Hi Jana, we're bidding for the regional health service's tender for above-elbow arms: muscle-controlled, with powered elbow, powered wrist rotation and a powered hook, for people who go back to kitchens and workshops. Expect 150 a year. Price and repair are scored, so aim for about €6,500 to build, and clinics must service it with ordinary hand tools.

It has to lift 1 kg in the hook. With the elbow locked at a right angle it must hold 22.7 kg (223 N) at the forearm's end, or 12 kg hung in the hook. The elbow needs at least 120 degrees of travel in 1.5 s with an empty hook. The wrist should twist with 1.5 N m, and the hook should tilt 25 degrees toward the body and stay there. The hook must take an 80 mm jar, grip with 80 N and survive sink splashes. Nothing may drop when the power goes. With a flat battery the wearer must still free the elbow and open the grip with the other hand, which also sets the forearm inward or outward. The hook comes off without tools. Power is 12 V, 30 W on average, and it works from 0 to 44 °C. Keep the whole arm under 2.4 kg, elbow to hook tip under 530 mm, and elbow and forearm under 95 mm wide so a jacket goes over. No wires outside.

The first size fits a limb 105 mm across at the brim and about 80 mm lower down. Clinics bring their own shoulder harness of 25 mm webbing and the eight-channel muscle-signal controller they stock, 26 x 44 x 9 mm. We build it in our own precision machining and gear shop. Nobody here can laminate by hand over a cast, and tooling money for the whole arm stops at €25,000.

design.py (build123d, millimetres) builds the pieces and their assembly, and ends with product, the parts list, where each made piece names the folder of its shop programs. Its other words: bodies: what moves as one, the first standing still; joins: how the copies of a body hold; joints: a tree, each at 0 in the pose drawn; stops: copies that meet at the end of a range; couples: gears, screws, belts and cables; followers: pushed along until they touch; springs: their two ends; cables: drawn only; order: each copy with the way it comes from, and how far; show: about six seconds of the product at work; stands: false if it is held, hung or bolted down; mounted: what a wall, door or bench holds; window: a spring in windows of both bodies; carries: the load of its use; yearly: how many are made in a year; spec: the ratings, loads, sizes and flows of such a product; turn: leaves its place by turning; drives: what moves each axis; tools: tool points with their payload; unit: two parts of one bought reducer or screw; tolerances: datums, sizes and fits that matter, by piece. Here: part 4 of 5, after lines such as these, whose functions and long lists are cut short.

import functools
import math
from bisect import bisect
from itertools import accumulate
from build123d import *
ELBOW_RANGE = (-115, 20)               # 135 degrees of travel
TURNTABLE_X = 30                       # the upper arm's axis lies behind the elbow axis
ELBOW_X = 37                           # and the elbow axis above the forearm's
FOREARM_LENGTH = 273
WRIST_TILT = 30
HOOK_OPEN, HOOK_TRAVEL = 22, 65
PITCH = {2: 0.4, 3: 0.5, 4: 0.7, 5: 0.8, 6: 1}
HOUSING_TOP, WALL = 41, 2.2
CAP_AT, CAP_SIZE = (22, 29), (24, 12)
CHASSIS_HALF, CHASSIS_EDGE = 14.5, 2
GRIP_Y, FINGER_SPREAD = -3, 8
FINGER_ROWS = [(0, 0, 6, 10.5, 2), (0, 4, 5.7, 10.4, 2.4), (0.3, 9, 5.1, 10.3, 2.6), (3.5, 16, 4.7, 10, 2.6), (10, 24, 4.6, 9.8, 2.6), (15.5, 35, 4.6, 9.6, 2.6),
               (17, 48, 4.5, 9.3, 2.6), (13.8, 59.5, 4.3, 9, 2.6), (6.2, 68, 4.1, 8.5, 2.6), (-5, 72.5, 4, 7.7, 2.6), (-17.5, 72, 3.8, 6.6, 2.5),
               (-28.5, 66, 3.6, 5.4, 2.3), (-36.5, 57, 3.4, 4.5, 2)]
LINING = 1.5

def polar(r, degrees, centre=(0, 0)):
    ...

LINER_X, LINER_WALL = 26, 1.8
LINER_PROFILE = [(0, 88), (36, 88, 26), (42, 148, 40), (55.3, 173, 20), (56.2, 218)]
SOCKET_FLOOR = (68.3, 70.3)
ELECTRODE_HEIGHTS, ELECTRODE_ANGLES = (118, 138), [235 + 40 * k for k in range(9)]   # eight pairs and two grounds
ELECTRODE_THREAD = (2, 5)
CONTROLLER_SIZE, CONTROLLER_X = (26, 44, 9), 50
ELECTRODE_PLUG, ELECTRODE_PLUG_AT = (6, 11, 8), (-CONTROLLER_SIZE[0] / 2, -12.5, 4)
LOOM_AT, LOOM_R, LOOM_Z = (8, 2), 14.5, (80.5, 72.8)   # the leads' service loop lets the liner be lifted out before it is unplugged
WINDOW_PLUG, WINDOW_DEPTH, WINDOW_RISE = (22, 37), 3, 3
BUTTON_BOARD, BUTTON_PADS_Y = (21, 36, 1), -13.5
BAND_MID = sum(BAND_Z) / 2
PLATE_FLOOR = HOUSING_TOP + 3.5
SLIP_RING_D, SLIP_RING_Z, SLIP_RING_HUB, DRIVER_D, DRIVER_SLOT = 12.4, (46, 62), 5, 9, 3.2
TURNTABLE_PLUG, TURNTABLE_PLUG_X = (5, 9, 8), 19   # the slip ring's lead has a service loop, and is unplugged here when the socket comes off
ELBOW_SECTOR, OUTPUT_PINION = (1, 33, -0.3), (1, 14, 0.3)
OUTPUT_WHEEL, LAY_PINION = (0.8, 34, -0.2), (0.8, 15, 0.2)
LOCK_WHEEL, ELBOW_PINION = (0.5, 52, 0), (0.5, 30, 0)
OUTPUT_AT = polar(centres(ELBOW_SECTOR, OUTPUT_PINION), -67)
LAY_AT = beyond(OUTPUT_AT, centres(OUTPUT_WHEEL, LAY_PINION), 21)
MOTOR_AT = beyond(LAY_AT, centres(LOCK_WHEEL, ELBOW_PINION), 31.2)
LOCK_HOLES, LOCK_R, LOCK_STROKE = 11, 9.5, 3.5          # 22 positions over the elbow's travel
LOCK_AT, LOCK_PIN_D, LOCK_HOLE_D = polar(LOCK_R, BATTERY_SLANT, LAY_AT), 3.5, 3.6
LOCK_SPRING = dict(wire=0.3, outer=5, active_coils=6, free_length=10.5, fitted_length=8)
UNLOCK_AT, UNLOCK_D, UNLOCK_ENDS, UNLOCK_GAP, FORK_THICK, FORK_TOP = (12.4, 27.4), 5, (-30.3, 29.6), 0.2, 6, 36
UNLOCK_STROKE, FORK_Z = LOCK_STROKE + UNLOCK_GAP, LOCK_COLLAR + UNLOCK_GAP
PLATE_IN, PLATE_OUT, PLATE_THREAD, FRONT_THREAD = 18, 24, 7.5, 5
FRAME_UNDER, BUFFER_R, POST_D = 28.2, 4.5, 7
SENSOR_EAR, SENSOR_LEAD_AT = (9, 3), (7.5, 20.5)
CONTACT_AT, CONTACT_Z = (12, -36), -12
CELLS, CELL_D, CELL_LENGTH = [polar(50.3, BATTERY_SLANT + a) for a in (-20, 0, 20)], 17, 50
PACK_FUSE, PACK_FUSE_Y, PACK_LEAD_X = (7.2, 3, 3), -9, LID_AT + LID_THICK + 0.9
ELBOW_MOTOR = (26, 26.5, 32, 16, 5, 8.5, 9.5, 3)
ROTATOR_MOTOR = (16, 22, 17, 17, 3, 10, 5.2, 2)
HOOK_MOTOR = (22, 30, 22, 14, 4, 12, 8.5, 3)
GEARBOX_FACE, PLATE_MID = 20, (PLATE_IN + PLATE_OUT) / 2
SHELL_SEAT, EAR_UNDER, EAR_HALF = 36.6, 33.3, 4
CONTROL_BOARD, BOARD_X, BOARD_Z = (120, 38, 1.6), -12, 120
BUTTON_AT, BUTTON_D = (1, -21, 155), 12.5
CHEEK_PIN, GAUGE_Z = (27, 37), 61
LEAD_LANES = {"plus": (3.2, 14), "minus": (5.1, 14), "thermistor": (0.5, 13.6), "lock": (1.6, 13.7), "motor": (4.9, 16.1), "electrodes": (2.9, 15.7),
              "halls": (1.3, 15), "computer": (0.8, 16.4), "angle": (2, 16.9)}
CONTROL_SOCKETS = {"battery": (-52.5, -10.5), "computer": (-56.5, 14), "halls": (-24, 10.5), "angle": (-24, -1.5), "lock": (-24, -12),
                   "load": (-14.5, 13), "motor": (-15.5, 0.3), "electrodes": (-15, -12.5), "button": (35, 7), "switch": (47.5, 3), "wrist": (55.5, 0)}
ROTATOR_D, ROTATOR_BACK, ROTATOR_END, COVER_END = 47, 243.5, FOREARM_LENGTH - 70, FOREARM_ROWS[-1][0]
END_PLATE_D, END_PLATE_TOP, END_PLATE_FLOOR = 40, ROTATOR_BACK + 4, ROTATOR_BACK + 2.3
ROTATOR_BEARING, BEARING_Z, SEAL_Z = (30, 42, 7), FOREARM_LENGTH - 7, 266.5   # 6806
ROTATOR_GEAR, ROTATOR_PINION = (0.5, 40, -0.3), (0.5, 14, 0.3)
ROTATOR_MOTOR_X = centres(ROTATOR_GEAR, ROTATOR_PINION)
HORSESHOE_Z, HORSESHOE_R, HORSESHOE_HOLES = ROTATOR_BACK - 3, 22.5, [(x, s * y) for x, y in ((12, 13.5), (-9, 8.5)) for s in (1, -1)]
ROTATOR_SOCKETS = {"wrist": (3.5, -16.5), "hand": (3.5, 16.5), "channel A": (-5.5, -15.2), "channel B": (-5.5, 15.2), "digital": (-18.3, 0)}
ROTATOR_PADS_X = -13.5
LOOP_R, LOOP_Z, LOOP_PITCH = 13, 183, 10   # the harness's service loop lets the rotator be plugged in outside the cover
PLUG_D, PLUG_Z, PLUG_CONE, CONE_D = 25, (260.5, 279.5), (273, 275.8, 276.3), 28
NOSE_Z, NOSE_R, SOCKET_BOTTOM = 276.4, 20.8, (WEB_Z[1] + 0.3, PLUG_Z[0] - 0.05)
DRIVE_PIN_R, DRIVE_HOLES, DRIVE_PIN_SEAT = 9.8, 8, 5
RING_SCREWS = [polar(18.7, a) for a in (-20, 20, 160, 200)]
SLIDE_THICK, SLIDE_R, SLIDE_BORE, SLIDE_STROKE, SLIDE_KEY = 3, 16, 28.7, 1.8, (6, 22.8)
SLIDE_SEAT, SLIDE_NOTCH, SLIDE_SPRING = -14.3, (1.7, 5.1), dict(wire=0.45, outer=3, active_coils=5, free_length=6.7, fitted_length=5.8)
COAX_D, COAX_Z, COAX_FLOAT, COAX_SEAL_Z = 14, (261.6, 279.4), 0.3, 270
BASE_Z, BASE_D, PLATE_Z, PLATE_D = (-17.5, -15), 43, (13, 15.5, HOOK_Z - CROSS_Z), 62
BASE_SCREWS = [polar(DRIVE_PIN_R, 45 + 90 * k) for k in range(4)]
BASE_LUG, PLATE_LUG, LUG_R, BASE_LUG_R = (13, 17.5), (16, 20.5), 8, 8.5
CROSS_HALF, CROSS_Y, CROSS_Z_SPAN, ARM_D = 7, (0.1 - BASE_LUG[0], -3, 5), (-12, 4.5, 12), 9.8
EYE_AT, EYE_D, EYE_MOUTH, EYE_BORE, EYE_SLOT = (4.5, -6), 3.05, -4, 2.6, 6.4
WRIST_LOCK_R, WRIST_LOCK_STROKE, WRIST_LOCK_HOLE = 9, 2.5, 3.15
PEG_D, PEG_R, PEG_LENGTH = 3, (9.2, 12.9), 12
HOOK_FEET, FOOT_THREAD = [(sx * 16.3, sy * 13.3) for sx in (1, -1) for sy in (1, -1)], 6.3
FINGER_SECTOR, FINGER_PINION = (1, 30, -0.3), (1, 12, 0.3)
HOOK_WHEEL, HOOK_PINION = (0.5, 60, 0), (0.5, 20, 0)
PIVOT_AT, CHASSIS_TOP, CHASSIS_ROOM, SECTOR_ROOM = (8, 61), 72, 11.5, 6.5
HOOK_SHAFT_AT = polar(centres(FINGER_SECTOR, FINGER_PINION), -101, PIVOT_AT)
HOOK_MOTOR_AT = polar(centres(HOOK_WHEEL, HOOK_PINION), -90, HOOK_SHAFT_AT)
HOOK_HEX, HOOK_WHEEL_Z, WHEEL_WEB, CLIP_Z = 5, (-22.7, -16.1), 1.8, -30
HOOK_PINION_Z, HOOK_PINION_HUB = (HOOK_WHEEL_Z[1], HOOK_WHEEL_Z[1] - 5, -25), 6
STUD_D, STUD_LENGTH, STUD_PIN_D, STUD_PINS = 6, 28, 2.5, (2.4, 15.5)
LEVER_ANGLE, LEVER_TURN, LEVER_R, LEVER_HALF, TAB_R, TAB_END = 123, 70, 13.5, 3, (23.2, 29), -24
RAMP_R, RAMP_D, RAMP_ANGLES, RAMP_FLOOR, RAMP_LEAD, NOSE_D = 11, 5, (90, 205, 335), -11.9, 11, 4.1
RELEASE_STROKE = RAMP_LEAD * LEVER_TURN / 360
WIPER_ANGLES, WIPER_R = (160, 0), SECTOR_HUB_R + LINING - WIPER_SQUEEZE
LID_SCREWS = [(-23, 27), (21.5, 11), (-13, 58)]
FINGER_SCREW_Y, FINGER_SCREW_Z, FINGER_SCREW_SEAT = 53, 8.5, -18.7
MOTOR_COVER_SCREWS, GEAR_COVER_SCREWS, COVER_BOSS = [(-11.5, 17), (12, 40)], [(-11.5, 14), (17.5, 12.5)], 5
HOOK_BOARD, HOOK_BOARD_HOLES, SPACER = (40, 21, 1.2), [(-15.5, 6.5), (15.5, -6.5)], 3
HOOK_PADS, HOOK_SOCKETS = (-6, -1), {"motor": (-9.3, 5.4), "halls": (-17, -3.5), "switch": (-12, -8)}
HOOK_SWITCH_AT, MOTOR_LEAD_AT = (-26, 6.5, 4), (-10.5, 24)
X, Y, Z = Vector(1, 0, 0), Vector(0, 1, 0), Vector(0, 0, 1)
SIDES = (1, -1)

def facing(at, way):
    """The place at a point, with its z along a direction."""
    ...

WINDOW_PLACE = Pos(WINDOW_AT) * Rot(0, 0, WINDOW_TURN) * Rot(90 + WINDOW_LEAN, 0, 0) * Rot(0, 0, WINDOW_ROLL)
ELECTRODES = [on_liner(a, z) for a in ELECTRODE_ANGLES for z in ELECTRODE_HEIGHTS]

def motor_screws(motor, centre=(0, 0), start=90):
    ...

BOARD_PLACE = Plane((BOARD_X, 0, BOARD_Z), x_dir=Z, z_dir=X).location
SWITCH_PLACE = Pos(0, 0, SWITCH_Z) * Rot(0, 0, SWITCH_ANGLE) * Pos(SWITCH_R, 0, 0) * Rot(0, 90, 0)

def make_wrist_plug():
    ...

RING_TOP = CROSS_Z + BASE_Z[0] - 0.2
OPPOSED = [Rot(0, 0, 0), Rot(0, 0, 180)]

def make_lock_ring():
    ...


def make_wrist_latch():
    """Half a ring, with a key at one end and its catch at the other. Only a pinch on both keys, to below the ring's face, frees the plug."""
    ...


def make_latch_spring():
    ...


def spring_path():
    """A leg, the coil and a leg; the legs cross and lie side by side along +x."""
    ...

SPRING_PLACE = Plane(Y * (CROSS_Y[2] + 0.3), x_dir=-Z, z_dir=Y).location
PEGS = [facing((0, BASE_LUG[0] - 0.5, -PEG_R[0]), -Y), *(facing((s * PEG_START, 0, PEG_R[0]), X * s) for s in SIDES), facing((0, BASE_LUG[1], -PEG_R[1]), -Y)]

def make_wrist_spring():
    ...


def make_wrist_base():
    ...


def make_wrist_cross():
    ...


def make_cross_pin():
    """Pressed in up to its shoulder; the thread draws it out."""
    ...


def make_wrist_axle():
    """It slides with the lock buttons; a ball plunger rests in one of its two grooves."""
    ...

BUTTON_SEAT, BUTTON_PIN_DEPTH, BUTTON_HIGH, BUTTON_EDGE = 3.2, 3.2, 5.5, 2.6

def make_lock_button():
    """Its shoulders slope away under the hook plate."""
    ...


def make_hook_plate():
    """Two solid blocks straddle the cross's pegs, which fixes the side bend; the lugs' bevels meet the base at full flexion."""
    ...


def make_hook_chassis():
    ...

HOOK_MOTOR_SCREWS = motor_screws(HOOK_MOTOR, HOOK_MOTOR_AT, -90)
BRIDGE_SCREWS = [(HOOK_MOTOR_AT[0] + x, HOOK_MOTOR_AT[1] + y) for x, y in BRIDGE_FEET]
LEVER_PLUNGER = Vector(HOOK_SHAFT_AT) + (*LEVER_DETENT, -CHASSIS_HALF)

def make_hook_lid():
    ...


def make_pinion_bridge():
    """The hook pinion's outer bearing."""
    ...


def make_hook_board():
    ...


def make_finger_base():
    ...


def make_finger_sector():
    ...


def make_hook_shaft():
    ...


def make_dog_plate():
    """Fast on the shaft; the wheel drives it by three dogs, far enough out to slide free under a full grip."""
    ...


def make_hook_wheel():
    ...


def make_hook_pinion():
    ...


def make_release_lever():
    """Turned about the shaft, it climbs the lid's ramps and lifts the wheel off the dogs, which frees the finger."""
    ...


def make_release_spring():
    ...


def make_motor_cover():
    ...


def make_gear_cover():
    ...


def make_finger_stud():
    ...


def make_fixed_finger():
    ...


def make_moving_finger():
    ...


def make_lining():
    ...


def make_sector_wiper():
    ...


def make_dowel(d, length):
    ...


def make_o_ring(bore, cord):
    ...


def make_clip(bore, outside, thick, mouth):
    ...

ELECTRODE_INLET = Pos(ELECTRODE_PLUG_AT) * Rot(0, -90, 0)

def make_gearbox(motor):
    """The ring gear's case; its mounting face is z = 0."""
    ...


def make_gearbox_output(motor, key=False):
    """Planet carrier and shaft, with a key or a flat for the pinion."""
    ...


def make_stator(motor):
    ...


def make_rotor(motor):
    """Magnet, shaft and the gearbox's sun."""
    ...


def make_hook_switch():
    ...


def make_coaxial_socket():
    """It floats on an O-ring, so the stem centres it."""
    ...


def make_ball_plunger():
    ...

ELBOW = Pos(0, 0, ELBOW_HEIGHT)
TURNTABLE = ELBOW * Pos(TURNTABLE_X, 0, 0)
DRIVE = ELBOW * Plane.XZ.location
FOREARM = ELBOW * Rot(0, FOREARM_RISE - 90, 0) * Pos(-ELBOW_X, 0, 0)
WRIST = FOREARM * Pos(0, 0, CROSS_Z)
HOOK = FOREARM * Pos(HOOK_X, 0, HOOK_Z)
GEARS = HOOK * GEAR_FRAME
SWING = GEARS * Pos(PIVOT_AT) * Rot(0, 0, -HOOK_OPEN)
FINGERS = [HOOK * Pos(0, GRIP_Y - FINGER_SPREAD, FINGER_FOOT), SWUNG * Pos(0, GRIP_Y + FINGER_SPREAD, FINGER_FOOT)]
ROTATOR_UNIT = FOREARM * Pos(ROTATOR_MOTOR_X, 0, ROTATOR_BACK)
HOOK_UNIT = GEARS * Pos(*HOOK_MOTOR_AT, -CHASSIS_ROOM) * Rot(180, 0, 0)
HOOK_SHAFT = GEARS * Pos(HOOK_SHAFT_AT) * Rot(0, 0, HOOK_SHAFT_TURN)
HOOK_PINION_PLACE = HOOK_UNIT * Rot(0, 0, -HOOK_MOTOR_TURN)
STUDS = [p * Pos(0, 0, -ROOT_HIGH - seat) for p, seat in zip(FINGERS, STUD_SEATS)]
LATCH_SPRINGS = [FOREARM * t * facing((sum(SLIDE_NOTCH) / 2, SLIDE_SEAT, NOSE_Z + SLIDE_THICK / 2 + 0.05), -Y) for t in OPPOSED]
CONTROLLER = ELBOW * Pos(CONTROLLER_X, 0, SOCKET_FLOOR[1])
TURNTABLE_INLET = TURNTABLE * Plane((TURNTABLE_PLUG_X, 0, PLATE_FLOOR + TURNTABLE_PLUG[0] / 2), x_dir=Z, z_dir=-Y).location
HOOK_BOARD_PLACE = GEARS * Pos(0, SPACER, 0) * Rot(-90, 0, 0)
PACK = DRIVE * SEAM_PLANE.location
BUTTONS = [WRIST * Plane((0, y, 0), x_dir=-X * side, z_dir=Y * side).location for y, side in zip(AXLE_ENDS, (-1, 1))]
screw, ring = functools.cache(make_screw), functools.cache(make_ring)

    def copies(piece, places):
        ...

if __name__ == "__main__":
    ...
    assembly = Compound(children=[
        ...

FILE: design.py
        *copies(screw("pan", 2, 10), [FOREARM * facing((*at, HORSESHOE_Z - 2.6), -Z) for at in HORSESHOE_HOLES]),  # Cap screw
        FOREARM * make_wrist_plug(),  # Wrist plug-1
        *copies(make_dowel(3, 8), [FOREARM * facing((s * DRIVE_PIN_R, 0, PLUG_Z[0] + DRIVE_PIN_SEAT), -Z) for s in SIDES]),  # Drive pin
        FOREARM * make_coaxial_socket(),  # Coaxial socket-1
        FOREARM * Pos(0, 0, COAX_SEAL_Z) * make_o_ring(12, 1.5),  # Coaxial seal-1
        FOREARM * make_lock_ring(),  # Lock ring-1
        *copies(screw("sunk", 2, 8), [FOREARM * Pos(*at, RING_TOP) for at in RING_SCREWS]),  # Ring screw
        *copies(make_wrist_latch(), [FOREARM * t * Pos(0, 0, NOSE_Z + 0.05) for t in OPPOSED]),  # Wrist latch
        *copies(make_latch_spring(), LATCH_SPRINGS),  # Latch spring
        WRIST * make_wrist_base(),  # Wrist base-1
        *copies(screw("sunk", 3, 10), [WRIST * Pos(*at, BASE_Z[1]) for at in BASE_SCREWS]),  # Base screw
        *copies(ring(5, 7, 4), [WRIST * facing(arm * s * lug[0], arm * s) for arm, lug in ((Y, BASE_LUG), (X, PLATE_LUG)) for s in SIDES]),  # Wrist bush
        WRIST * make_wrist_cross(),  # Wrist cross-1
        WRIST * Pos(*EYE_AT, EYE_MOUTH - 0.25) * ring(EYE_BORE, EYE_D + 0.15, 9),  # Cross sleeve-1
        *copies(make_dowel(PEG_D, PEG_LENGTH), [WRIST * p for p in PEGS]),  # Spring peg
        WRIST * SPRING_PLACE * make_wrist_spring(),  # Wrist spring-1
        WRIST * Rot(-90, 0, 0) * make_wrist_axle(),  # Wrist axle-1
        *copies(make_ball_plunger(), [WRIST * Pos(0, 0, 2.03), GEARS * Pos(LEVER_PLUNGER - Z * 0.45),
                                      DRIVE * facing((*UNLOCK_AT, PLATE_MID), Y) * Pos(0, 0, 2.03)]),  # Ball plunger
        *copies(make_lock_button(), BUTTONS),  # Lock button
        *copies(screw("button", 3, 8), [p * Pos(0, 0, BUTTON_SEAT) for p in BUTTONS]),  # Button screw
        BUTTONS[0] * Pos(0, -WRIST_LOCK_R, BUTTON_PIN_DEPTH - 10) * make_dowel(3, 10),  # Wrist lock pin-1
        BUTTONS[1] * Pos(0, -WRIST_LOCK_R, BUTTON_PIN_DEPTH - 8) * make_dowel(3, 8),  # Guide pin-1
        *copies(make_cross_pin(), [WRIST * facing((0, 0, 0), X * s) for s in SIDES]),  # Cross pin
        WRIST * make_hook_plate(),  # Hook plate-1
        WRIST * Pos(*EYE_AT, PLATE_Z[1]) * ring(2.2, 4.2, 4.5),  # Hook grommet-1
        *copies(screw("sunk", 3, 10), [WRIST * facing((*at, PLATE_Z[1]), -Z) for at in HOOK_FEET]),  # Hook screw
        HOOK_BOARD_PLACE * make_hook_board(),  # Hook board-1
        *copies(screw("pan", 2, 8), [HOOK_BOARD_PLACE * Pos(*at, HOOK_BOARD[2]) for at in HOOK_BOARD_HOLES]),  # Hook board screw
        GEARS * make_hook_chassis(),  # Hook chassis-1
        GEARS * make_hook_lid(),  # Hook lid-1
        *copies(screw("sunk", 2, 8), [GEARS * facing((*at, -CHASSIS_HALF), -Z) for at in LID_SCREWS]),  # Lid screw
        GEARS * facing(HOOK_SWITCH_AT, -X) * make_hook_switch(),  # Hook switch-1
        HOOK_UNIT * make_stator(HOOK_MOTOR),  # Hook stator-1
        HOOK_UNIT * make_rotor(HOOK_MOTOR),  # Hook rotor-1
        HOOK_UNIT * make_gearbox(HOOK_MOTOR),  # Hook gearbox-1
        HOOK_PINION_PLACE * make_gearbox_output(HOOK_MOTOR),  # Hook gearbox output-1
        *copies(screw("sunk", 2, 6), [GEARS * facing((*at, -CHASSIS_HALF), -Z) for at in HOOK_MOTOR_SCREWS]),  # Hook motor screw
        HOOK_PINION_PLACE * Pos(0, 0, -CHASSIS_ROOM - HOOK_PINION_Z[0]) * make_hook_pinion(),  # Hook pinion-1
        GEARS * Pos(HOOK_MOTOR_AT) * make_pinion_bridge(),  # Pinion bridge-1
        *copies(screw("sunk", 2, 8), [GEARS * Pos(*at, -CHASSIS_ROOM) for at in BRIDGE_SCREWS]),  # Bridge screw
        HOOK_SHAFT * make_hook_shaft(),  # Hook shaft-1
        HOOK_SHAFT * make_dog_plate(),  # Dog plate-1
        HOOK_SHAFT * make_hook_wheel(),  # Hook wheel-1
        HOOK_SHAFT * Pos(0, 0, CLIP_Z) * make_release_spring(),  # Release spring-1
        HOOK_SHAFT * Pos(0, 0, CLIP_Z - 0.7) * make_clip(4, 9.3, 0.7, 3.3),  # Shaft clip-1
        GEARS * Pos(HOOK_SHAFT_AT) * make_release_lever(),  # Release lever-1
        HOOK * make_motor_cover(),  # Motor cover-1
        HOOK * make_gear_cover(),  # Gear cover-1
        *copies(screw("cap", 2, 8), [GEARS * facing((*at, s * (CHASSIS_HALF + COVER_BOSS)), Z * s)
                                     for s, holes in zip(SIDES, (MOTOR_COVER_SCREWS, GEAR_COVER_SCREWS)) for at in holes]),  # Hook cover screw
        GEARS * make_finger_base(),  # Finger base-1
        *copies(screw("pan", 2, 8), [GEARS * facing((FINGER_SCREW_SEAT, FINGER_SCREW_Y, s * FINGER_SCREW_Z), -X) for s in SIDES]),  # Finger base screw
        GEARS * Pos(*PIVOT_AT, -14) * make_dowel(5, 28),  # Pivot pin-1
        SWING * make_finger_sector(),  # Finger sector-1
        SWING * Pos(0, 0, -6) * ring(5.05, 7, 12),  # Pivot bush-1
        *copies(make_sector_wiper(), [GEARS * Pos(PIVOT_AT) * Rot(0, 0, a) * Pos(WIPER_R, 0, 0) * Rot(0, -90, 0) for a in WIPER_ANGLES]),  # Sector wiper
        *copies(make_finger_stud(), STUDS),  # Finger stud
        *copies(make_dowel(STUD_PIN_D, 12), [p * facing((-6, 0, z), X) for p in STUDS for z in STUD_PINS]),  # Finger pin
        FINGERS[0] * make_fixed_finger(),  # Fixed finger-1
        FINGERS[1] * make_moving_finger(),  # Moving finger-1
        *copies(make_lining(), [p * Pos(0, y, 0) * Plane.XZ.location for p, y in zip(FINGERS, (FINGER_SPREAD, LINING - FINGER_SPREAD))]),  # Finger lining
    ])


# ======================================================================= product
def at(frame, *point):
    return list((frame * Pos(Vector(*point))).position)


def along(frame, way):
    return list(Vector(at(frame, way)) - frame.position)


def each(name, last, first=1):
    return [f"{name}-{k}" for k in range(first, last + 1)]


def named(*names):
    """Copies by name; a piece's name alone means its first copy."""
    return [c for n in names for c in (n if isinstance(n, list) else [n if n[-1].isdigit() else n + "-1"])]


def made(material, finish, *names, **more):
    return {n: {"folder": n.lower().replace(" ", "_"), "material": material, "finish": finish, **more} for n in names}


def bought(what, *names, **more):
    return {n: {"bought": what, **more} for n in names}


def thread(male, d, start, end, pitch=None):
    return {"male": male, "d": d, "pitch": pitch or PITCH[d], "from": list(start), "to": list(end)}


def gearmotor(name, what, motor, grams):
    holes = [thread(False, 2, (*p, 0), (*p, -4.5)) for p in motor_screws(motor)]
    return {**bought(what, f"{name} stator", grams=grams[0], finish="blackened steel"), **bought(what, f"{name} rotor", grams=grams[1], finish="steel"),
            **bought(what, f"{name} gearbox", grams=grams[2], finish="steel", threads=holes),
            **bought(what, f"{name} gearbox output", grams=grams[3], finish="steel")}


def unit(name):
    return named(*[f"{name} {part}" for part in ("stator", "rotor", "gearbox", "gearbox output")])


def joined(how, host, *names):
    return [[copy, *named(host), how] for copy in named(*names)]


def joint(name, kind, on, moves, frame, point, axis, **more):
    return {"name": name, "type": kind, "on": on, "moves": moves, "at": at(frame, point), "axis": along(frame, axis), **more}


def put(frame, way, travel, *names, **more):
    return {"put": [names[0]] if names[0][0] == "@" else named(*names), "from": along(frame, way), "travel": travel, **more}


def group(name, first, *steps):
    return {"group": name, "steps": [{"put": named(first)}, *steps]}


def radially(name, frame, places, travel, way=Z):
    return [put(frame * p, way, travel, f"{name}-{k + 1}") for k, p in enumerate(places)]


def on(body, frame, *points):
    return [(body, Vector(at(frame, p))) for p in points]


def eased(corners, radius):
    """Straight runs between corners, which are rounded to that radius where there is room."""
    points = [p for _, p in corners]
    ways = [(b - a).normalized() for a, b in zip(points, points[1:])]
    wanted = [0, *(max(radius * math.tan(math.radians(a.get_angle(b)) / 2), 0.3) for a, b in zip(ways, ways[1:])), 0]
    room = [min(1, ((b - a).length - 0.1) / (wanted[k] + wanted[k + 1] or 1)) for k, (a, b) in enumerate(zip(points, points[1:]))]
    through = [(corners[0][0], points[0], ways[0])]
    for k in range(1, len(points) - 1):
        reach = wanted[k] * min(room[k - 1], room[k])
        through += [(corners[k][0], points[k] - ways[k - 1] * reach, ways[k - 1]), (corners[k][0], points[k] + ways[k] * reach, ways[k])]
    return through + [(corners[-1][0], points[-1], ways[-1])]


def wire(d, colour, through):
    return {"d": d, "finish": f"{colour} rubber", "through": [[body, list(p), list(way)] for body, p, way in through]}


def cable(d, colour, corners):
    return wire(d, colour, eased(corners, 3.6 * d))


def abreast(through, offset):
    """The way of one wire of a bundle, which starts at that offset from its middle."""
    strand, before = [], through[0][2]
    for body, point, way in through:
        offset, before = offset - (before + way) * (offset.dot(way) / (1 + before.dot(way))), way
        strand.append((body, point + offset, way))
    return strand


def to_socket(name, rise=17, aside=0):
    x, y = CONTROL_SOCKETS[name]
    return on("forearm", FOREARM * BOARD_PLACE, (x, y + aside, rise), (x, y + aside, CONTROL_BOARD[2]))


def past_elbow(lane, top, socket=None, aside=0):
    """Down the front of the upper housing, round the axle's hub, and beside the forearm frame to a socket."""
    drop, y = LEAD_LANES[lane]
    r, x = 5.4 + 1.13 * drop, EAR_UNDER - drop
    return (on("upper arm", DRIVE, (r - max(top - 20.5, 0) / 3, top, -y), (r, 17, -y), (r, 2, -y), (r, -0.5 * r, -y)) + on("forearm", DRIVE, (*polar(1.12 * r, -79), -y))
            + on("forearm", FOREARM, (ELBOW_X - r, y, -0.2 * r), (x, y, 26), (x, y, 72 - drop / 2), (19 - drop, y, 85 - drop))
            + to_socket(socket or lane, 21 - drop, aside))


def battery_lead(d, colour, lane, x, z, aside):
    """From the battery's socket, behind the lock and the gearbox, and over the unlock rod."""
    return cable(d, colour, on("upper arm", DRIVE, *[(CONTACT_AT[0] + x, CONTACT_AT[1], h) for h in (CONTACT_Z + 6, z)])
                 + on("upper arm", PACK, (34.3, -10, z), (34.3, 8, z)) + on("upper arm", DRIVE, *round_gearbox(z), (17, 32.5 + z / 2, z - 5))
                 + past_elbow(lane, 32.5 + z / 2, "battery", aside))


def wrist_lead(k, colour, spot):
    """From the control board, one to two turns round the inside of the cover, to a socket on the rotator."""
    loop = [(*polar(LOOP_R, 45 * n), LOOP_Z + 2 * k + LOOP_PITCH * n / 8) for n in range(1, 11 if spot[1] > 0 else 15)]
    return cable(1.8, colour, to_socket("wrist", 22, 2 * k - 3)[::-1] + on("forearm", FOREARM, *loop, (*spot, 222), (*spot, HORSESHOE_Z - 1)))


def round_gearbox(z):
    return [(*polar(15.4, a, MOTOR_AT), z) for a in (-10, 30, 70)]


def electrode_lead(k):
    """Down its channel and under the liner, then with the others round the service loop to their plug."""
    angle, upper, (high, low) = ELECTRODE_ANGLES[k // 2], k % 2, LOOM_Z
    side, floor = upper - 0.5, LINER_PROFILE[0][1] - 0.5
    turns = [(*polar(LOOM_R * 1.08, 45 * n + 22.5, LOOM_AT), high + (low - high) * (n - 1) / 12) for n in range(1, 14)]
    loom = eased(on("socket", ELBOW, (LINER_X, 0, floor - 2.6), (LINER_X, 0, high), *turns)
                 + on("socket", CONTROLLER * ELECTRODE_INLET, *[(0, 0, ELECTRODE_PLUG[2] + z) for z in (6, 0)]), 10)
    strand = abreast(loom, Vector(polar(0.85, angle) if k % 3 == 0 else polar(1.65, angle + 20 * side)))
    heel = [(r, side, z) for r, z in ((38.4, 105), (32.6, 92.6), (20, floor))]
    down = (on("socket", ELBOW * ELECTRODES[k], (3.6, 2.5 * upper, 1)) + on("socket", ELBOW * ELECTRODES[k - upper], *[(x, 4.1, 1.1) for x in (-8, 3) if upper], (8.5, side, 0.7))
            + on("socket", ELBOW * Pos(LINER_X, 0, 0) * Rot(0, 0, angle), *heel) + [("socket", strand[0][1] + Z * 2.6), strand[0][:2]])
    return wire(0.8, "grey", eased(down, 12)[:-1] + strand)


def hook_wire(k, colour):
    """It slides in the cross's liner, and bows below and above it by more than flexion takes up."""
    (x, y), deck, board = EYE_AT, CROSS_Z_SPAN[1], PLATE_Z[2] + SPACER + HOOK_BOARD[2]
    middle = eased(on("wrist base", FOREARM, (0, 0, COAX_Z[1])) + on("wrist base", WRIST, (0, 0, BASE_Z[1] - 2))
                   + on("hook", WRIST, (-4.5, y + 1, -12.6), (-2, y, -8), (x, y, EYE_MOUTH - 4), (x, y, deck + 2.4), (x - 4.7, y, deck + 3.25))
                   + on("hook", WRIST, (x - 4.7, y, PLATE_Z[1] - 3), (x, y, PLATE_Z[1] - 2.15), (x, y, board)), 4)
    strand = abreast(middle, Vector(along(WRIST, polar(0.57, 90 * k - 45))))
    pad = (HOOK_PADS[0] + (-3, 3, 1, -1)[k], HOOK_PADS[1])
    arch = [strand[-1][:2], ("hook", strand[-1][1] + strand[-1][2] * 3.2), *on("hook", HOOK_BOARD_PLACE, (*pad, HOOK_BOARD[2] + 3.2), (*pad, HOOK_BOARD[2]))]
    return wire(0.8, colour, strand + eased(arch, 3)[1:])


def to_hook_socket(name, x):
    """A service loop beside the motor, which lets the hook be held 50 mm off its plate while it is plugged in."""
    across, back = HOOK_SOCKETS[name]
    loop = [(x, 27, -9), (x, 14, -9), (x - 0.7, 14, 7.5), (x - 1.4, 22.8, 7.5), (x - 1.4, 22.8, -7)]
    return on("hook", GEARS, *loop) + on("hook", HOOK_BOARD_PLACE, (across, back, 9), (across, back, HOOK_BOARD[2]))


def strap(a, b, side):
    return cable(0.3, "grey", on("upper arm", DRIVE, *[(*CELLS[k], side * (CELL_LENGTH / 2 + 0.15)) for k in (a, b)]))


NYLON, ALLOY, ALUMINIUM, GEAR_STEEL, STAINLESS = "PA12", "aluminium 7075-T6", "aluminium 6061-T6", "alloy steel 42CrMo4", "stainless steel 303"
SHAFTING, CASE_STEEL = "hardened shaft steel", "case-hardening steel 16MnCr5"
HARD_STAINLESS = "stainless steel 17-4PH"   # it carries the locked wrist; the bar is bought in condition H1025 and cut as sold
SATIN, GLOSS, ANODISED = "#2e2e33 paint", "#111113 paint", "black anodised"
SOLENOID = "tubular pull solenoid 10 x 18, 12 V 27 W at 10% duty, 4 mm stroke"
LEAD_Z = SOCKET_FLOOR[1] + 6
LATCHES = {"far latch": "Wrist latch-1", "near latch": "Wrist latch-2"}
UNLOCKED = {"elbow lock": LOCK_STROKE}

product = {
    "name": "Myoelectric transhumeral prosthetic arm with electric hook",
    "yearly": 150,
    "pieces": {
        **made(NYLON, "#201e1e paint", "Socket frame"),
        **made("TPE", "#d9d4ca plastic", "Liner"),
        **made("PA6-GF30", SATIN, "Forearm cover"),
        **made("rubber EPDM", "#2e2e33 rubber", "Oval button"),
        **made(NYLON, SATIN, "Elbow housing", "Battery case", "Rear shell"),
        **made(NYLON, "black plastic", "Battery lid", "Board carrier", "Motor cap", "Controller clip"),
        **made(NYLON, GLOSS, "Lock button", "Motor cover", "Gear cover"),
        **made("silicone", "clear", "Window"),
        **made("acetal (POM)", "white plastic", "Friction washer"),
        **made("rubber NBR", "black rubber", "Finger lining", "Sector wiper"),   # the linings at 40 Shore A
        **made("FR4", "green plastic", "Button board", "Control board", "Rotator board", "Hook board"),
        **made(ALUMINIUM, "aluminium", "End plate"),
        **made(ALUMINIUM, "gold", "Band half", "Collar"),   # anodised pale gold, not plated
        **made(ALUMINIUM, ANODISED, "Rotator body", "Hook chassis", "Lock ring"),
        **made(ALLOY, ANODISED, "Turntable plate", "Motor plate", "Sensor plate", "Forearm frame", "Hook lid"),
        **made(ALLOY, "aluminium", "Post", "Wrist socket", "Wrist plug", "Wrist base", "Hook plate", "Finger base", "Unlock fork"),
        **made("aluminium A356", "polished aluminium", "Fixed finger", "Moving finger"),   # heat treated to T6 by the foundry
        **made(SHAFTING, "steel", "Elbow axle"),
        **made(CASE_STEEL, "steel", "Elbow sector", "Output shaft", "Output wheel", "Lay shaft"),
        **made(GEAR_STEEL, "steel", "Lock wheel", "Elbow pinion", "Lock pin", "Rotator gear", "Rotator pinion"),
        **made(GEAR_STEEL, "nickel", "Hook wheel", "Hook pinion", "Dog plate"), **made(CASE_STEEL, "nickel", "Hook shaft", "Finger sector"),
        **made(GEAR_STEEL, "#3a3230 paint", "Release lever"),
        **made(HARD_STAINLESS, "stainless steel", "Wrist cross", "Wrist axle"), **made(STAINLESS, "stainless steel", "Cross pin", "Unlock rod"),
        **made("stainless steel 304", "#26262a paint", "Wrist latch"), **made("stainless steel 304", "stainless steel", "Latch spring"),
        **made("stainless steel 420", "stainless steel", "Finger stud"),
        **made("stainless steel 316", "stainless steel", "Electrode", threads=[thread(True, 3, *[(0, 0, z) for z in ELECTRODE_THREAD])]),
        **made("phosphor bronze", "bronze", "Output bush", "Rotator bush", "Pinion bridge"),
        **made("brass C360", "brass", "Trim ring"),
        **made("spring steel", "blackened steel", "Lock spring"), **made("spring steel", "zinc steel", "Release spring", "Wrist spring"),
        **gearmotor("Elbow", "flat brushless motor 32 x 16, 12 V 40 mN m, 8000 rpm unloaded, with Hall sensors, on planetary gearbox 26 mm 44:1",
                    ELBOW_MOTOR, (42, 24, 42, 28)),
        **gearmotor("Rotator", "coreless DC motor 17 x 17, 7.2 V 4.6 mN m for seconds, 16800 rpm unloaded, with capacitor, "
                    "on planetary gearbox 16 mm 210:1 with back-drive lock", ROTATOR_MOTOR, (14, 4, 14, 10)),
        **gearmotor("Hook", "flat brushless motor 22 x 14, 12 V 14 mN m for seconds, 12000 rpm unloaded, with Hall sensors, "
                    "on sealed planetary gearbox 22 mm 150:1 with back-drive lock", HOOK_MOTOR, (19, 10, 32, 22)),
        **bought(SOLENOID, "Lock solenoid", grams=8, finish="zinc steel",
                 threads=[thread(False, 2, (0, 0, -PLATE_IN), (0, 0, 4.8 - PLATE_IN))]),
        **bought(SOLENOID, "Lock plunger", grams=2, finish="steel", threads=[thread(True, 2, (0, 0, 8), (0, 0, 11.5))]),
        **bought("hollow-shaft potentiometer 10k, 6 mm D bore, 5.5 over the flat", "Angle sensor", "Angle sensor rotor", grams=0.5, finish="black plastic"),
        **bought("strain gauge full bridge 1 kohm", "Load gauge", grams=0.2, finish="#b5762a plastic"),
        **bought("potted EMG pattern recognition controller, 8 channels, 5 V 0.3 W", "Pattern controller", grams=16, finish="black plastic"),
        **bought("high-drain lithium-ion cell 17500, 3.7 V 1.1 Ah 10 A, with tabs", "Cell", grams=26, finish="blue plastic"),
        **bought("3S protection module 10 A with thermistor", "Protection module", grams=3, finish="green plastic"),
        **bought("subminiature fuse 10 A, slow, with leads", "Pack fuse", grams=0.3, finish="white plastic"),
        **bought("keyed miniature plug, 20 poles", "Electrode plug", grams=1, finish="black plastic"),
        **bought("keyed miniature plug, 4 poles 1 A", "Turntable plug", grams=0.4, finish="black plastic"),
        **bought("keyed miniature socket, 4 poles 1 A", "Turntable socket", grams=0.4, finish="black plastic"),
        **bought("knurled thumb screw DIN 464 M3x6, stainless", "Unlock knob", grams=3.6, finish="stainless steel", threads=[thread(True, 3, (0, 0, 0), (0, 0, -6))]),
        **bought("torque-limiting tolerance ring 12 x 13 x 4, slips at 2.4 to 3.2 N m", "Tolerance ring", grams=0.3, finish="stainless steel", flexible=True),
        **bought("battery plug, 3 poles, 10 A", "Battery plug", grams=1, finish="black plastic"),
        **bought("battery socket, 3 poles, 10 A", "Battery socket", grams=1.5, finish="black plastic", threads=[thread(False, 2, (-1.5, 0, -6), (-1.5, 0, -1))]),
        **bought("miniature round socket, 4 poles", "Computer socket", grams=0.5, finish="black plastic"),
        **bought("slide switch 12 V 6 A", "Power switch", grams=1.5, finish="black plastic"),
        **bought("sealed push button 8 mm, 12 V 0.1 A", "Mode button", grams=2, finish="black plastic"),
        **bought("sealed push switch M5, 12 V 0.1 A", "Hook switch", grams=2, finish="stainless steel", threads=[thread(True, 5, (0, 0, 0), (0, 0, -5))]),
        **bought("prosthetic coaxial plug, 4 poles 2 A (slip ring stem)", "Coaxial plug", grams=3, finish="gold",
                 threads=[thread(True, 5, (0, 0, ROTATOR_BACK), (0, 0, END_PLATE_TOP))]),
        **bought("prosthetic coaxial socket, 4 poles 2 A (slip ring brushes)", "Coaxial socket", grams=4, finish="white plastic"),
        **bought("plain bush 6 x 10 x 6", "Axle bearing", grams=2.5, finish="bronze"),   # 1.9 kN at the load limit
        **bought("plain bush 4 x 6 x 6", "Tail bush", grams=0.7, finish="bronze"),
        **bought("thin-section ball bearing 6806-2RS, 30 x 42 x 7", "Rotator bearing outer ring", "Rotator bearing inner ring", grams=12, finish="steel"),
        **bought("plain bush 8 x 10 x 6", "Large bush", grams=1.2, finish="bronze"),
        **bought("plain bush 6 x 8 x 6", "Small bush", grams=1, finish="bronze"),
        **bought("plain bush 5 x 7 x 4", "Wrist bush", "Pinion bush", grams=0.5, finish="bronze"),
        **bought("plain bush 5 D9 x 7 x 12", "Pivot bush", grams=1.6, finish="bronze"),
        **bought("snap ring for a 12 mm shaft, 0.8 thick", "Retaining ring", grams=0.4, finish="blackened steel", flexible=True),
        **bought("ball plunger M3 x 6", "Ball plunger", grams=0.3, finish="stainless steel", threads=[thread(True, 3, (0, 0, 0.7), (0, 0, 6))]),
        **bought("sleeve nut M3, stainless", "Liner nut", grams=0.7, finish="stainless steel", threads=[thread(False, 3, (0, 0, -1), (0, 0, 4.5))]),
        **bought("wafer-head cross-recess screw M4x10, head 12", "Cover screw", grams=1.7, finish="blackened steel", threads=[thread(True, 4, (0, 0, 0), (0, 0, -10))]),
        **bought("rubber grommet sleeve 2.4 x 4 x 6", "Plate grommet", grams=0.06, finish="black rubber", material="rubber"),
        **bought("rubber grommet sleeve 2.2 x 4 x 4.5", "Hook grommet", grams=0.05, finish="black rubber", material="rubber"),
        **bought("hardened stainless dowel pin ISO 8734 C1, 3 x 10", "Wrist lock pin", grams=0.6, finish="stainless steel", material="stainless steel 420"),
        **bought("PTFE tube 2.6 x 3.2 x 9", "Cross sleeve", grams=0.05, finish="black plastic", material="PTFE"),
        **bought("rubber grommet sleeve 5 x 9 x 3.5", "Slip ring driver", grams=0.2, finish="black rubber", material="rubber"),
        **bought("polyurethane buffer plug 3 x 4", "Flexion buffer", grams=0.04, finish="black rubber", material="rubber"),
        **bought("capsule slip ring 12.4 mm, 6 ways 2 A, gold contacts", "Slip ring", "Slip ring rotor", grams=2.5, finish="black plastic"),
        **bought("ring terminal M3, eye 9 x 0.5, tinned", "Electrode tag", grams=0.25, finish="zinc steel"),
        **bought("stack of five disc springs 6 x 3.2 x 0.3, stainless", "Band spring", grams=0.25, finish="stainless steel"),
        **bought("nylon spacer 2.2 x 4 x 3", "Spacer", grams=0.03, finish="white plastic"),
        **bought("countersunk cross-recess screw M3x10, stainless, with sealing patch", "Wrist screw", grams=0.6, finish="blackened steel",
                 threads=[thread(True, 3, (0, 0, -1.9), (0, 0, -10))]),
        **bought("high-tensile cross-recess pan screw M2x8, class 10.9, zinc flake", "Finger base screw", grams=0.3, finish="zinc steel",
                 threads=[thread(True, 2, (0, 0, 0), (0, 0, -8))]),   # tightened to 0.42 N m
        **bought("ORING 5x2", "Stop buffer"), **bought("ORING 44.5x1.5", "Rotator seal"), **bought("ORING 12x1.5", "Coaxial seal"),
        **bought("DIN6799 4", "Shaft clip", finish="stainless steel"), **bought("DIN6799 3.2", "Rod clip"), **bought("ISO10642 M3x6", "Shell screw", finish="blackened steel"),
        **bought("ISO4035 M3", "Electrode nut"), **bought("ISO4026 M3x8", "Axle screw", "Fork screw"), **bought("TAPPING 2.2x6.5", "Board screw", "Controller screw"),
        **bought("ISO10642 M2x6", "Elbow motor screw", "Hook motor screw", "End screw"),
        **bought("ISO10642 M2x8", "Front screw", "Lid screw", "Rotator motor screw", "Ring screw", "Bridge screw", finish="blackened steel"),
        **bought("ISO10642 M2x10", "Plate screw"),
        **bought("ISO10642 M3x8", "Trim screw"),
        **bought("ISO10642 M3x10", "Turntable screw", "Post screw", "Hook screw", "Base screw", finish="blackened steel"),
        **bought("ISO4762 M2x8", "Hook cover screw", finish="blackened steel"), **bought("ISO4762 M3x12", "Band screw"),
        **bought("ISO7380 M3x6", "Liner screw"), **bought("ISO7380 M3x8", "Button screw", "Carrier screw"),
        **bought("ISO7045 M2x6", "Sensor screw"), **bought("ISO7045 M2x8", "Hook board screw"), **bought("ISO7045 M2x10", "Cap screw"),
        **bought("ISO2338 3x8", "Guide pin", "Drive pin", finish="stainless steel"),         **bought("hardened stainless dowel pin ISO 8734 C1, 3 x 12", "Spring peg", grams=0.7, finish="stainless steel", material="stainless steel 420"),
        **bought("ISO2338 2.5x12", "Finger pin", finish="stainless steel"), **bought("ISO4026 M4x10", "Cheek pin", finish="stainless steel"),
        **bought("ISO2338 4x20", "Sector pin"),
        **bought("hardened stainless dowel pin ISO 8734 C1, 5 x 28", "Pivot pin", grams=4.3, finish="stainless steel", material="stainless steel 420"),
    },
    "bodies": {
        "socket": named("Socket frame"),
        "upper arm": named("Friction washer", "Turntable plate", each("Band half", 2), each("Band screw", 2), each("Turntable screw", 6), "Elbow housing",
                           "Oval button", "Computer socket", each("Front screw", 2), each("Trim ring", 2), each("Trim screw", 2), "Battery case", "Battery lid",
                           each("Cell", 3), "Protection module", "Battery plug", "Battery socket", "Motor plate", "Sensor plate", each("Post", 2),
                           each("Post screw", 4), each("Stop buffer", 2), each("Axle bearing", 2), each("Output bush", 2), "Large bush", "Tail bush",
                           "Elbow stator", "Elbow gearbox", each("Elbow motor screw", 3), "Lock solenoid", "Lock spring", each("Plate screw", 2),
                           "Angle sensor", "Sensor screw", each("Plate grommet", 2), each("Band spring", 2), "Slip ring rotor", "Slip ring driver",
                           "Turntable socket", "Turntable plug", "Pack fuse", "Ball plunger-3"),
        "elbow rotor": named("Elbow rotor"),
        "elbow pinion": named("Elbow gearbox output", "Elbow pinion"),
        "lay shaft": named("Lay shaft", "Lock wheel"),
        "output shaft": named("Output shaft", "Output wheel"),
        "lock pin": named("Lock pin", "Lock plunger"),
        "unlock slide": named("Unlock rod", "Unlock fork", "Fork screw", "Rod clip", "Unlock knob"),
        "forearm": named("Forearm frame", "Elbow axle", "Angle sensor rotor", "Elbow sector", each("Sector pin", 3), "Axle screw", "Load gauge", "Rear shell",
                         "Flexion buffer", each("Cheek pin", 2), each("Shell screw", 2), "Board carrier", each("Carrier screw", 2), "Control board",
                         each("Board screw", 4), "Power switch", "Mode button", "Forearm cover", "Cover screw", "Rotator body", "Rotator seal",
                         each("Wrist screw", 5), "Rotator bearing outer ring", "Rotator bush", "Pinion bush", "End plate", each("End screw", 3), "Rotator stator",
                         "Rotator gearbox", each("Rotator motor screw", 2), "Coaxial plug", each("Spacer", 4), "Rotator board", "Motor cap", each("Cap screw", 4)),
        "rotator rotor": named("Rotator rotor"),
        "rotator pinion": named("Rotator gearbox output", "Rotator pinion"),
        "wrist": named("Wrist socket", "Rotator bearing inner ring", "Retaining ring", "Tolerance ring", "Rotator gear", "Lock ring", each("Ring screw", 4),
                       each("Latch spring", 2)),
        **{name: [copy] for name, copy in LATCHES.items()},
        "wrist base": named("Wrist base", "Wrist plug", each("Drive pin", 2), "Coaxial socket", "Coaxial seal", each("Base screw", 4), each("Wrist bush", 2),
                            "Spring peg-4"),
        "wrist lock": named("Wrist axle", each("Lock button", 2), each("Button screw", 2), "Wrist lock pin", "Guide pin"),
        "hook": named("Wrist cross", "Cross sleeve", "Wrist spring", each("Spring peg", 3), "Ball plunger", each("Cross pin", 2),
                      "Hook plate", "Hook grommet", each("Wrist bush", 4, 3), each("Hook screw", 4), "Hook board", each("Spacer", 6, 5), each("Hook board screw", 2),
                      "Hook chassis", "Hook lid", each("Lid screw", 3), "Hook switch", "Hook stator", "Hook gearbox", each("Hook motor screw", 3),
                      each("Small bush", 2), "Motor cover", "Gear cover", each("Hook cover screw", 4), "Finger base", each("Finger base screw", 2),
                      "Pivot pin", "Plate grommet-3", "Finger stud", each("Finger pin", 2), "Fixed finger", "Finger lining", "Pinion bridge",
                      each("Bridge screw", 2), "Ball plunger-2", each("Sector wiper", 2)),
        "hook rotor": named("Hook rotor"),
        "hook pinion": named("Hook gearbox output", "Hook pinion"),
        "hook shaft": named("Hook shaft", "Dog plate", "Shaft clip", "Release spring"),
        "hook wheel": named("Hook wheel"),
        "release lever": named("Release lever"),
        "finger": named("Finger sector", "Pivot bush", "Finger stud-2", each("Finger pin", 4, 3), "Moving finger", "Finger lining-2"),
    },
    # Every screw in metal, the cheek pins, the solenoid's plunger and the ball plungers go in with removable threadlocker
    "joins": [
        *joined("glue", "Socket frame", "Collar", "Slip ring"), *joined("snap", "Socket frame", "Window"),
        *joined("clamp", "Turntable plate", each("Band half", 2)), *joined("press", "Turntable plate", "Slip ring driver"),
        *joined("press", "Slip ring driver", "Slip ring rotor"), *joined("press", "Pattern controller", "Electrode plug"),
        *joined("glue", "Turntable plate", "Turntable socket"), *joined("press", "Turntable socket", "Turntable plug"),
        *joined("glue", "Elbow housing", "Computer socket"), *joined("snap", "Elbow housing", "Oval button"),
        *joined("snap", "Elbow housing", "Battery case"), *joined("glue", "Battery case", "Battery lid", each("Cell", 3)),
        *joined("glue", "Battery lid", "Protection module", "Pack fuse", "Battery plug"), *joined("snap", "Unlock rod", "Rod clip"),
        *joined("press", "Motor plate", "Axle bearing", "Output bush", "Large bush", "Plate grommet"),
        *joined("press", "Sensor plate", "Axle bearing-2", "Output bush-2", "Tail bush", "Plate grommet-2"),
        *joined("glue", "Elbow gearbox output", "Elbow pinion"), *joined("press", "Lay shaft", "Lock wheel"), *joined("press", "Output shaft", "Output wheel"),
        *joined("press", "Forearm frame", each("Sector pin", 3), "Flexion buffer"), *joined("glue", "Forearm frame", "Load gauge"),

        *joined("glue", "Board carrier", "Power switch", "Mode button"),
        *joined("press", "Rotator body", "Rotator bush", "Pinion bush"), *joined("glue", "Rotator body", "Rotator bearing outer ring"),
        *joined("press", "Wrist socket", "Rotator bearing inner ring", "Tolerance ring"), *joined("press", "Tolerance ring", "Rotator gear"),
        *joined("snap", "Wrist socket", "Retaining ring"),
        *joined("glue", "Rotator gearbox output", "Rotator pinion"),
        *joined("press", "Wrist plug", each("Drive pin", 2), "Coaxial seal"), *joined("snap", "Coaxial socket", "Coaxial seal"),
        *joined("press", "Wrist base", each("Wrist bush", 2), "Spring peg-4"), *joined("press", "Hook plate", each("Wrist bush", 4, 3), "Hook grommet"),
        *joined("press", "Wrist cross", each("Cross pin", 2), each("Spring peg", 3), "Cross sleeve"), *joined("press", "Hook shaft", "Dog plate"),
        *joined("glue", "Lock button", "Wrist lock pin"), *joined("glue", "Lock button-2", "Guide pin"),
        *joined("press", "Hook chassis", "Small bush", "Pivot pin", "Plate grommet-3"), *joined("press", "Hook lid", "Small bush-2"),
        *joined("glue", "Hook gearbox output", "Hook pinion"), *joined("press", "Finger sector", "Pivot bush"), *joined("snap", "Hook shaft", "Shaft clip"),
        *[join for k, host in enumerate(("Finger base", "Fixed finger", "Finger sector", "Moving finger"))
          for join in joined("glue", host, f"Finger stud-{k // 2 + 1}") + joined("press", host, f"Finger pin-{k + 1}")],
        *joined("glue", "Fixed finger", "Finger lining"), *joined("glue", "Moving finger", "Finger lining-2"),
        *joined("glue", "Finger base", "Sector wiper"), *joined("glue", "Hook chassis", "Sector wiper-2"),
    ],
    # Turntable and wrist rotator turn without end: their leads cross them on slip rings
    # The elbow has no clutch for free swing: its motor follows the load gauge instead
    "joints": [
        joint("turntable", "hinge", "socket", "upper arm", TURNTABLE, (0, 0, BAND_MID), Z, holds_by=["Band half-1", "Collar-1"]),
        joint("elbow", "hinge", "upper arm", "forearm", DRIVE, (0, 0), -Z, range=ELBOW_RANGE, after=UNLOCKED),
        joint("output shaft", "hinge", "upper arm", "output shaft", DRIVE, OUTPUT_AT, -Z),
        joint("lay shaft", "hinge", "upper arm", "lay shaft", DRIVE, LAY_AT, -Z),
        joint("elbow pinion", "hinge", "upper arm", "elbow pinion", DRIVE, MOTOR_AT, -Z),
        joint("elbow rotor", "hinge", "upper arm", "elbow rotor", DRIVE, MOTOR_AT, -Z),
        joint("elbow lock", "slide", "upper arm", "lock pin", DRIVE, (*LOCK_AT, GEARBOX_FACE), -Z, range=[0, LOCK_STROKE]),
        # The fork takes the lock pin along; the solenoid draws the pin without the fork
        joint("hand unlock", "slide", "upper arm", "unlock slide", DRIVE, UNLOCK_AT, -Z, range=[0, UNLOCK_STROKE], after=UNLOCKED,
              holds_by=["Ball plunger-3", "Unlock rod-1"]),
        joint("wrist rotation", "hinge", "forearm", "wrist", FOREARM, (0, 0, FOREARM_LENGTH), Z),
        joint("rotator pinion", "hinge", "forearm", "rotator pinion", ROTATOR_UNIT, (0, 0), Z),
        joint("rotator rotor", "hinge", "forearm", "rotator rotor", ROTATOR_UNIT, (0, 0), Z),
        *[joint(name, "slide", "wrist", name, place, (0, 0), Z, range=[0, SLIDE_STROKE]) for name, place in zip(LATCHES, LATCH_SPRINGS)],
        joint("quick disconnect", "slide", "wrist", "wrist base", FOREARM, (0, 0, BEARING_Z), Z, range=[0, 25], comes_out=True,
              after=dict.fromkeys(LATCHES, SLIDE_STROKE), holds_by=["Wrist latch-1", "Wrist plug-1"]),
        joint("wrist lock", "slide", "wrist base", "wrist lock", WRIST, (0, 0), Y, range=[0, WRIST_LOCK_STROKE], holds_by=["Ball plunger-1", "Wrist axle-1"]),
        joint("wrist flexion", "hinge", "wrist base", "hook", WRIST, (0, 0), Y, range=[-WRIST_TILT, WRIST_TILT]),
        joint("hook", "hinge", "hook", "finger", GEARS, PIVOT_AT, -Z, range=[-HOOK_OPEN, HOOK_TRAVEL - HOOK_OPEN]),
        joint("hook shaft", "hinge", "hook", "hook shaft", GEARS, HOOK_SHAFT_AT, -Z),
        joint("hook pinion", "hinge", "hook", "hook pinion", GEARS, HOOK_MOTOR_AT, -Z),
        joint("hook rotor", "hinge", "hook", "hook rotor", GEARS, HOOK_MOTOR_AT, -Z),
        joint("release", "screw", "hook", "release lever", GEARS, (*HOOK_SHAFT_AT, -CHASSIS_HALF), -Z, pitch=RAMP_LEAD, range=[0, LEVER_TURN],
              holds_by=["Ball plunger-2", "Release lever-1"]),
        joint("hook wheel", "slide", "hook shaft", "hook wheel", GEARS, (*HOOK_SHAFT_AT, HOOK_WHEEL_Z[1]), -Z, range=[0, RELEASE_STROKE]),
    ],
    "couples": [
        *[{"follows": follows, "drive": drive, "ratio": -wheel[1] / pinion[1], "between": named(*pair)} for follows, drive, wheel, pinion, *pair in (
            ("output shaft", "elbow", ELBOW_SECTOR, OUTPUT_PINION, "Output shaft", "Elbow sector"),
            ("lay shaft", "output shaft", OUTPUT_WHEEL, LAY_PINION, "Lay shaft", "Output wheel"),
            ("elbow pinion", "lay shaft", LOCK_WHEEL, ELBOW_PINION, "Elbow pinion", "Lock wheel"),
            ("rotator pinion", "wrist rotation", ROTATOR_GEAR, ROTATOR_PINION, "Rotator pinion", "Rotator gear"),
            ("hook shaft", "hook", FINGER_SECTOR, FINGER_PINION, "Hook shaft", "Finger sector"),
            ("hook pinion", "hook shaft", HOOK_WHEEL, HOOK_PINION, "Hook pinion", "Hook wheel"))],
        *[{"follows": f"{name.lower()} rotor", "drive": f"{name.lower()} pinion", "ratio": ratio, "unit": True,
           "between": named(f"{name} rotor", f"{name} gearbox output")} for name, ratio in (("Elbow", 44), ("Rotator", 210), ("Hook", 150))],
    ],
    "followers": [{"joint": "hook wheel", "between": named("Hook wheel", "Release lever"), "toward": -1}],
    "stops": [
        {"joint": "elbow", "at": ELBOW_RANGE[0], "between": named("Forearm frame", "Stop buffer")},
        {"joint": "elbow", "at": ELBOW_RANGE[1], "between": named("Flexion buffer", "Sensor plate")},
        {"joint": "elbow lock", "at": 0, "between": named("Lock pin", "Motor plate")},
        {"joint": "elbow lock", "at": LOCK_STROKE, "between": named("Lock plunger", "Lock solenoid")},
        {"joint": "hand unlock", "at": 0, "between": named("Unlock fork", "Motor plate")},
        {"joint": "hand unlock", "at": UNLOCK_STROKE, "between": named("Rod clip", "Motor plate")},
        *[{"joint": name, "at": end, "between": named(copy, "Lock ring")} for name, copy in LATCHES.items() for end in (0, SLIDE_STROKE)],
        {"joint": "quick disconnect", "at": 0, "between": named("Wrist plug", "Wrist socket")},
        {"joint": "wrist lock", "at": 0, "between": named("Lock button-2", "Wrist base")},
        {"joint": "wrist lock", "at": WRIST_LOCK_STROKE, "between": named("Lock button", "Wrist base")},
        *[{"joint": "wrist flexion", "at": s * WRIST_TILT, "between": named("Hook plate", "Wrist base")} for s in SIDES],
        {"joint": "hook", "at": -HOOK_OPEN, "between": each("Finger lining", 2)},
        {"joint": "hook", "at": HOOK_TRAVEL - HOOK_OPEN, "between": named("Moving finger", "Hook chassis")},
        {"joint": "release", "at": 0, "between": named("Release lever", "Hook lid")},
        {"joint": "release", "at": LEVER_TURN, "between": named("Release lever", "Gear cover")},
    ],
    "springs": [
        {"copy": "Lock spring-1", "from": ["upper arm", at(DRIVE, LOCK_AT)], "to": ["lock pin", at(DRIVE, *LOCK_AT, LOCK_SPRING["fitted_length"])]},
        {"copy": "Release spring-1", "from": ["hook shaft", at(HOOK_SHAFT, 0, 0, CLIP_Z)], "to": ["hook wheel", at(HOOK_SHAFT, 0, 0, HOOK_WHEEL_Z[0])]},
        *[{"copy": copy, "from": ["wrist", at(place, 0, 0, SLIDE_SPRING["fitted_length"])], "to": [name, at(place, 0, 0, 0)]}
          for copy, name, place in zip(each("Latch spring", 2), LATCHES, LATCH_SPRINGS)],
        {"copy": "Wrist spring-1", "from": ["hook", at(WRIST * SPRING_PLACE, spring_path()[0] @ 0)],
         "to": ["wrist base", at(WRIST * SPRING_PLACE, spring_path()[-1] @ 1)], "window": True},
    ],
    # Torques are for the seconds that a lift or a grip takes; the peaks are the bridges' current limits.
    # The elbow's brake is its pin lock, which the motor unloads before the solenoid draws it; the others are their gearboxes' back-drive locks
    "drives": [
        {"joint": "elbow", "by": named("Elbow stator", "Elbow rotor"), "rated": 8.5, "peak": 13, "speed": 112, "brake": True},
        {"joint": "elbow lock", "by": named("Lock solenoid", "Lock plunger"), "rated": 1, "peak": 2, "speed": 100},
        {"joint": "wrist rotation", "by": named("Rotator stator", "Rotator rotor"), "rated": 1.7, "peak": 2, "speed": 168, "brake": True},
        {"joint": "hook", "by": named("Hook stator", "Hook rotor"), "rated": 9, "peak": 9, "speed": 60, "brake": True},   # one speed
    ],
    "tools": [{"on": "Fixed finger-1", "at": at(FINGERS[0], FINGER_ROWS[9][0], FINGER_SPREAD - LINING, FINGER_ROWS[9][1] - 3), "payload_kg": 1}],
    # Rails: pack 11.1 V (12.6 charged), 1.1 Ah, through its 10 A protection module and fuse, two wires of 0.75 mm2 (red, black), an 8 A fuse
    #        and a MOSFET that the power switch works: 7.2 A with every drive at its limit. From it 7.2 V 3 A (1.7 A taken), and from that 5 V 0.3 A;
    #        and the hook's branch, through a fuse of 2 A. The elbow's processor reads the pack's voltage, and sounds a warning when it is low.
    #        The power switch cuts all drives; the elbow lock then drops in, and the unlock knob frees it.
    # Elbow motor (2.9 A, 4.1 peak) and its Hall sensors: three-phase bridge, black leads.
    #        A relay on the control board, closed without power, shorts its three windings by two contacts.
    # Lock solenoid (5.3 ohm: 2.3 A for 30 ms, then chopped to 0.35 A): MOSFET and resettable fuse, yellow lead.
    # Angle sensor (blue), load gauge (white), pattern controller (grey), mode button: the two processors. Computer socket (green): two optocouplers.
    # Rotator motor (7.2 V, 1.2 A, 1.4 peak): H-bridge, forearm harness, rotator board.
    # Hook motor (pack voltage, 1.5 A) and its Hall sensors: its own three-phase driver, fed through the coaxial plug.
    "cables": [
        *[electrode_lead(k) for k in range(len(ELECTRODES))],
        cable(1.4, "black", on("socket", ELBOW * WINDOW_PLACE, (0, BUTTON_PADS_Y, -WINDOW_DEPTH - BUTTON_BOARD[2]), (0, BUTTON_PADS_Y, -9))
              + on("socket", ELBOW, (16, -40, 100), (22, -30, 85), (CONTROLLER_X - 5, -18, 85), (CONTROLLER_X - 5, -18, SOCKET_FLOOR[1] + CONTROLLER_SIZE[2]))),
        cable(1.5, "grey", on("socket", ELBOW, (CONTROLLER_X - CONTROLLER_SIZE[0] / 2, 0, LEAD_Z), (TURNTABLE_X, 0, LEAD_Z), (TURNTABLE_X, 0, SLIP_RING_Z[1]))),
        cable(1.5, "grey", on("upper arm", TURNTABLE, (0, 0, HOUSING_TOP), (0, 0, 35.8), (-13, 0, 35.8), (-13, 0, 58),
                              *[(*polar(21, 45 * n), 63 - n) for n in range(5, 15)], (TURNTABLE_PLUG_X, -15, PLATE_FLOOR + TURNTABLE_PLUG[0] / 2))
              + on("upper arm", TURNTABLE_INLET, (0, 0, TURNTABLE_PLUG[2]))),
        cable(1.5, "grey", on("upper arm", TURNTABLE_INLET, (0, 0, -TURNTABLE_PLUG[2]), (0, 0, -17)) + on("upper arm", TURNTABLE, (-8, 19, 47), (-18, 9, 47), (-19, 9, 38))
              + past_elbow("electrodes", 35.5)),
        cable(2.2, "black", on("upper arm", DRIVE, *[(*polar(r, a, MOTOR_AT), -16.2) for r, a in ((17.1, 115), (17.7, 135), (17.7, 153))]) + past_elbow("motor", 17)[1:]),
        cable(1.2, "black", on("upper arm", DRIVE, (*polar(16.6, 110, MOTOR_AT), -12), (15, 31.2, -13)) + past_elbow("halls", 31)),
        cable(1.4, "green", on("upper arm", DRIVE, (*CAP_AT, 26), (*CAP_AT, 4.5), (13, 37, 3.5), (2, 33, 0)) + past_elbow("computer", 28)),
        battery_lead(1.7, "red", "plus", -2.2, 3.2, 3), battery_lead(1.7, "black", "minus", 0, 1.2, 0), battery_lead(0.8, "white", "thermistor", 2, 4.7, -3),
        cable(1.2, "yellow", on("upper arm", DRIVE, (*polar(5, 45, LOCK_AT), -3), *round_gearbox(-3), (16, 31.2, -8)) + past_elbow("lock", 31)),
        cable(1, "blue", on("upper arm", DRIVE, (3, 6.3, -PLATE_OUT - 2), (*SENSOR_LEAD_AT, -PLATE_OUT - 3.5)) + past_elbow("angle", SENSOR_LEAD_AT[1])),
        cable(1, "white", on("forearm", FOREARM, (FRAME_UNDER - 0.7, -4, GAUGE_Z), (FRAME_UNDER - 0.7, -16, GAUGE_Z), (FRAME_UNDER - 0.7, -16, 74), (10, -14, 90)) + to_socket("load")),
        *[cable(1.6, "red", on("forearm", FOREARM * SWITCH_PLACE, (0, 2.5 * s, -3.5)) + to_socket("switch", 14, -1.5 * s)) for s in SIDES],
        *[cable(1, "white", on("forearm", FOREARM, Vector(BUTTON_AT) + (1.5 * s, 6, 0)) + to_socket("button", 13, -s)) for s in SIDES],
        *[wrist_lead(k, colour, spot) for k, (colour, spot) in enumerate(zip(("red", "black", "yellow", "green"), ROTATOR_SOCKETS.values()))],
        cable(1.2, "red", on("forearm", FOREARM, (ROTATOR_MOTOR_X - ROTATOR_MOTOR[2] / 2, 0, 213), (-1, 1, 213), (-1, 1.5, 228), (ROTATOR_PADS_X, 4, 228),
                             (ROTATOR_PADS_X, 4, HORSESHOE_Z - 1))),
        cable(1.6, "blue", on("forearm", FOREARM, (0, 0, ROTATOR_BACK - 1), (0, 0, 232), (ROTATOR_PADS_X, -2, 232), (ROTATOR_PADS_X, -2, HORSESHOE_Z - 1))),
        # Four fine-stranded wires of 0.14 mm2 cross the wrist; they are threaded bare, soldered, and sealed in the grommet
        *[hook_wire(k, colour) for k, colour in enumerate(("yellow", "red", "black", "green"))],
        *[cable(1.2, colour, on("hook", GEARS, (*polar(11.6, 170 + 8 * s, HOOK_MOTOR_AT), 27), *[(MOTOR_LEAD_AT[0] + 0.6 * s, MOTOR_LEAD_AT[1], z) for z in (17, 6)])
                + to_hook_socket(name, x)) for colour, name, s, x in (("red", "motor", 1, -9), ("black", "halls", -1, -14))],
        *[wire(0.6, "white", abreast(eased(on("hook", GEARS, Vector(HOOK_SWITCH_AT) + X * 5, (-19.5, 7.5, 4), (-19.5, 13, 7), (-17.5, 27, 7))
                                           + to_hook_socket("switch", -17.3), 2.5), Vector(along(GEARS, Z * 0.3 * s)))) for s in SIDES],
        strap(0, 1, 1), strap(1, 2, -1),
        *[cable(1.7, colour, on("upper arm", DRIVE, (*CELLS[k], s * (CELL_LENGTH / 2 + 0.9))) + on("upper arm", PACK, (39, 4 * s, 26.5 * s), (39, 4 * s, 20 * s)))
          for colour, k, s in (("black", 0, -1), ("red", 2, 1))],
        *[cable(0.8, "white", on("upper arm", DRIVE, (*CELLS[1], s * (CELL_LENGTH / 2 + 0.6))) + on("upper arm", PACK, (39, 0, 25.6 * s), (39, 0, 20 * s)))
          for s in SIDES],   # balance taps
        *[cable(d, colour, on("upper arm", DRIVE, (CONTACT_AT[0] + 8, CONTACT_AT[1], z), (CONTACT_AT[0] + 11.1, CONTACT_AT[1] + 0.2, z))
                + on("upper arm", PACK, *[(PACK_LEAD_X, *p) for p in ([(PACK_FUSE_Y, z), (PACK_FUSE_Y, -PACK_FUSE[0] / 2)] if colour == "red" else [(-6, z)])]))
          for d, colour, z in ((1.7, "red", CONTACT_Z + 1.4), (0.8, "white", CONTACT_Z), (1.7, "black", CONTACT_Z - 1.4))],
        cable(0.8, "grey", on("upper arm", PACK, *[(PACK_LEAD_X, *p) for p in ((PACK_FUSE_Y, PACK_FUSE[0] / 2), (PACK_FUSE_Y, 7), (-6, 7))])),   # the fuse's own leg
    ],
    "order": [
        {"put": named("Sensor plate")},
        put(DRIVE, -Z, 15, "Axle bearing-2", "Output bush-2", "Tail bush", "Plate grommet-2"),
        put(DRIVE, Z, 20, "Lock solenoid", "Lock plunger"), put(DRIVE, Z, 20, "Battery socket", each("Post", 2)),
        put(DRIVE, -Z, 15, each("Plate screw", 2), each("Post screw", 4, 3)),
        put(DRIVE, Z, 35, "Stop buffer-2"), put(DRIVE, Z, 25, "Stop buffer", "Lock spring"), put(DRIVE, Z, 20, "Lock pin"),
        put(DRIVE, Z, 60, "Output shaft"), put(DRIVE, Z, 25, "Output wheel"),
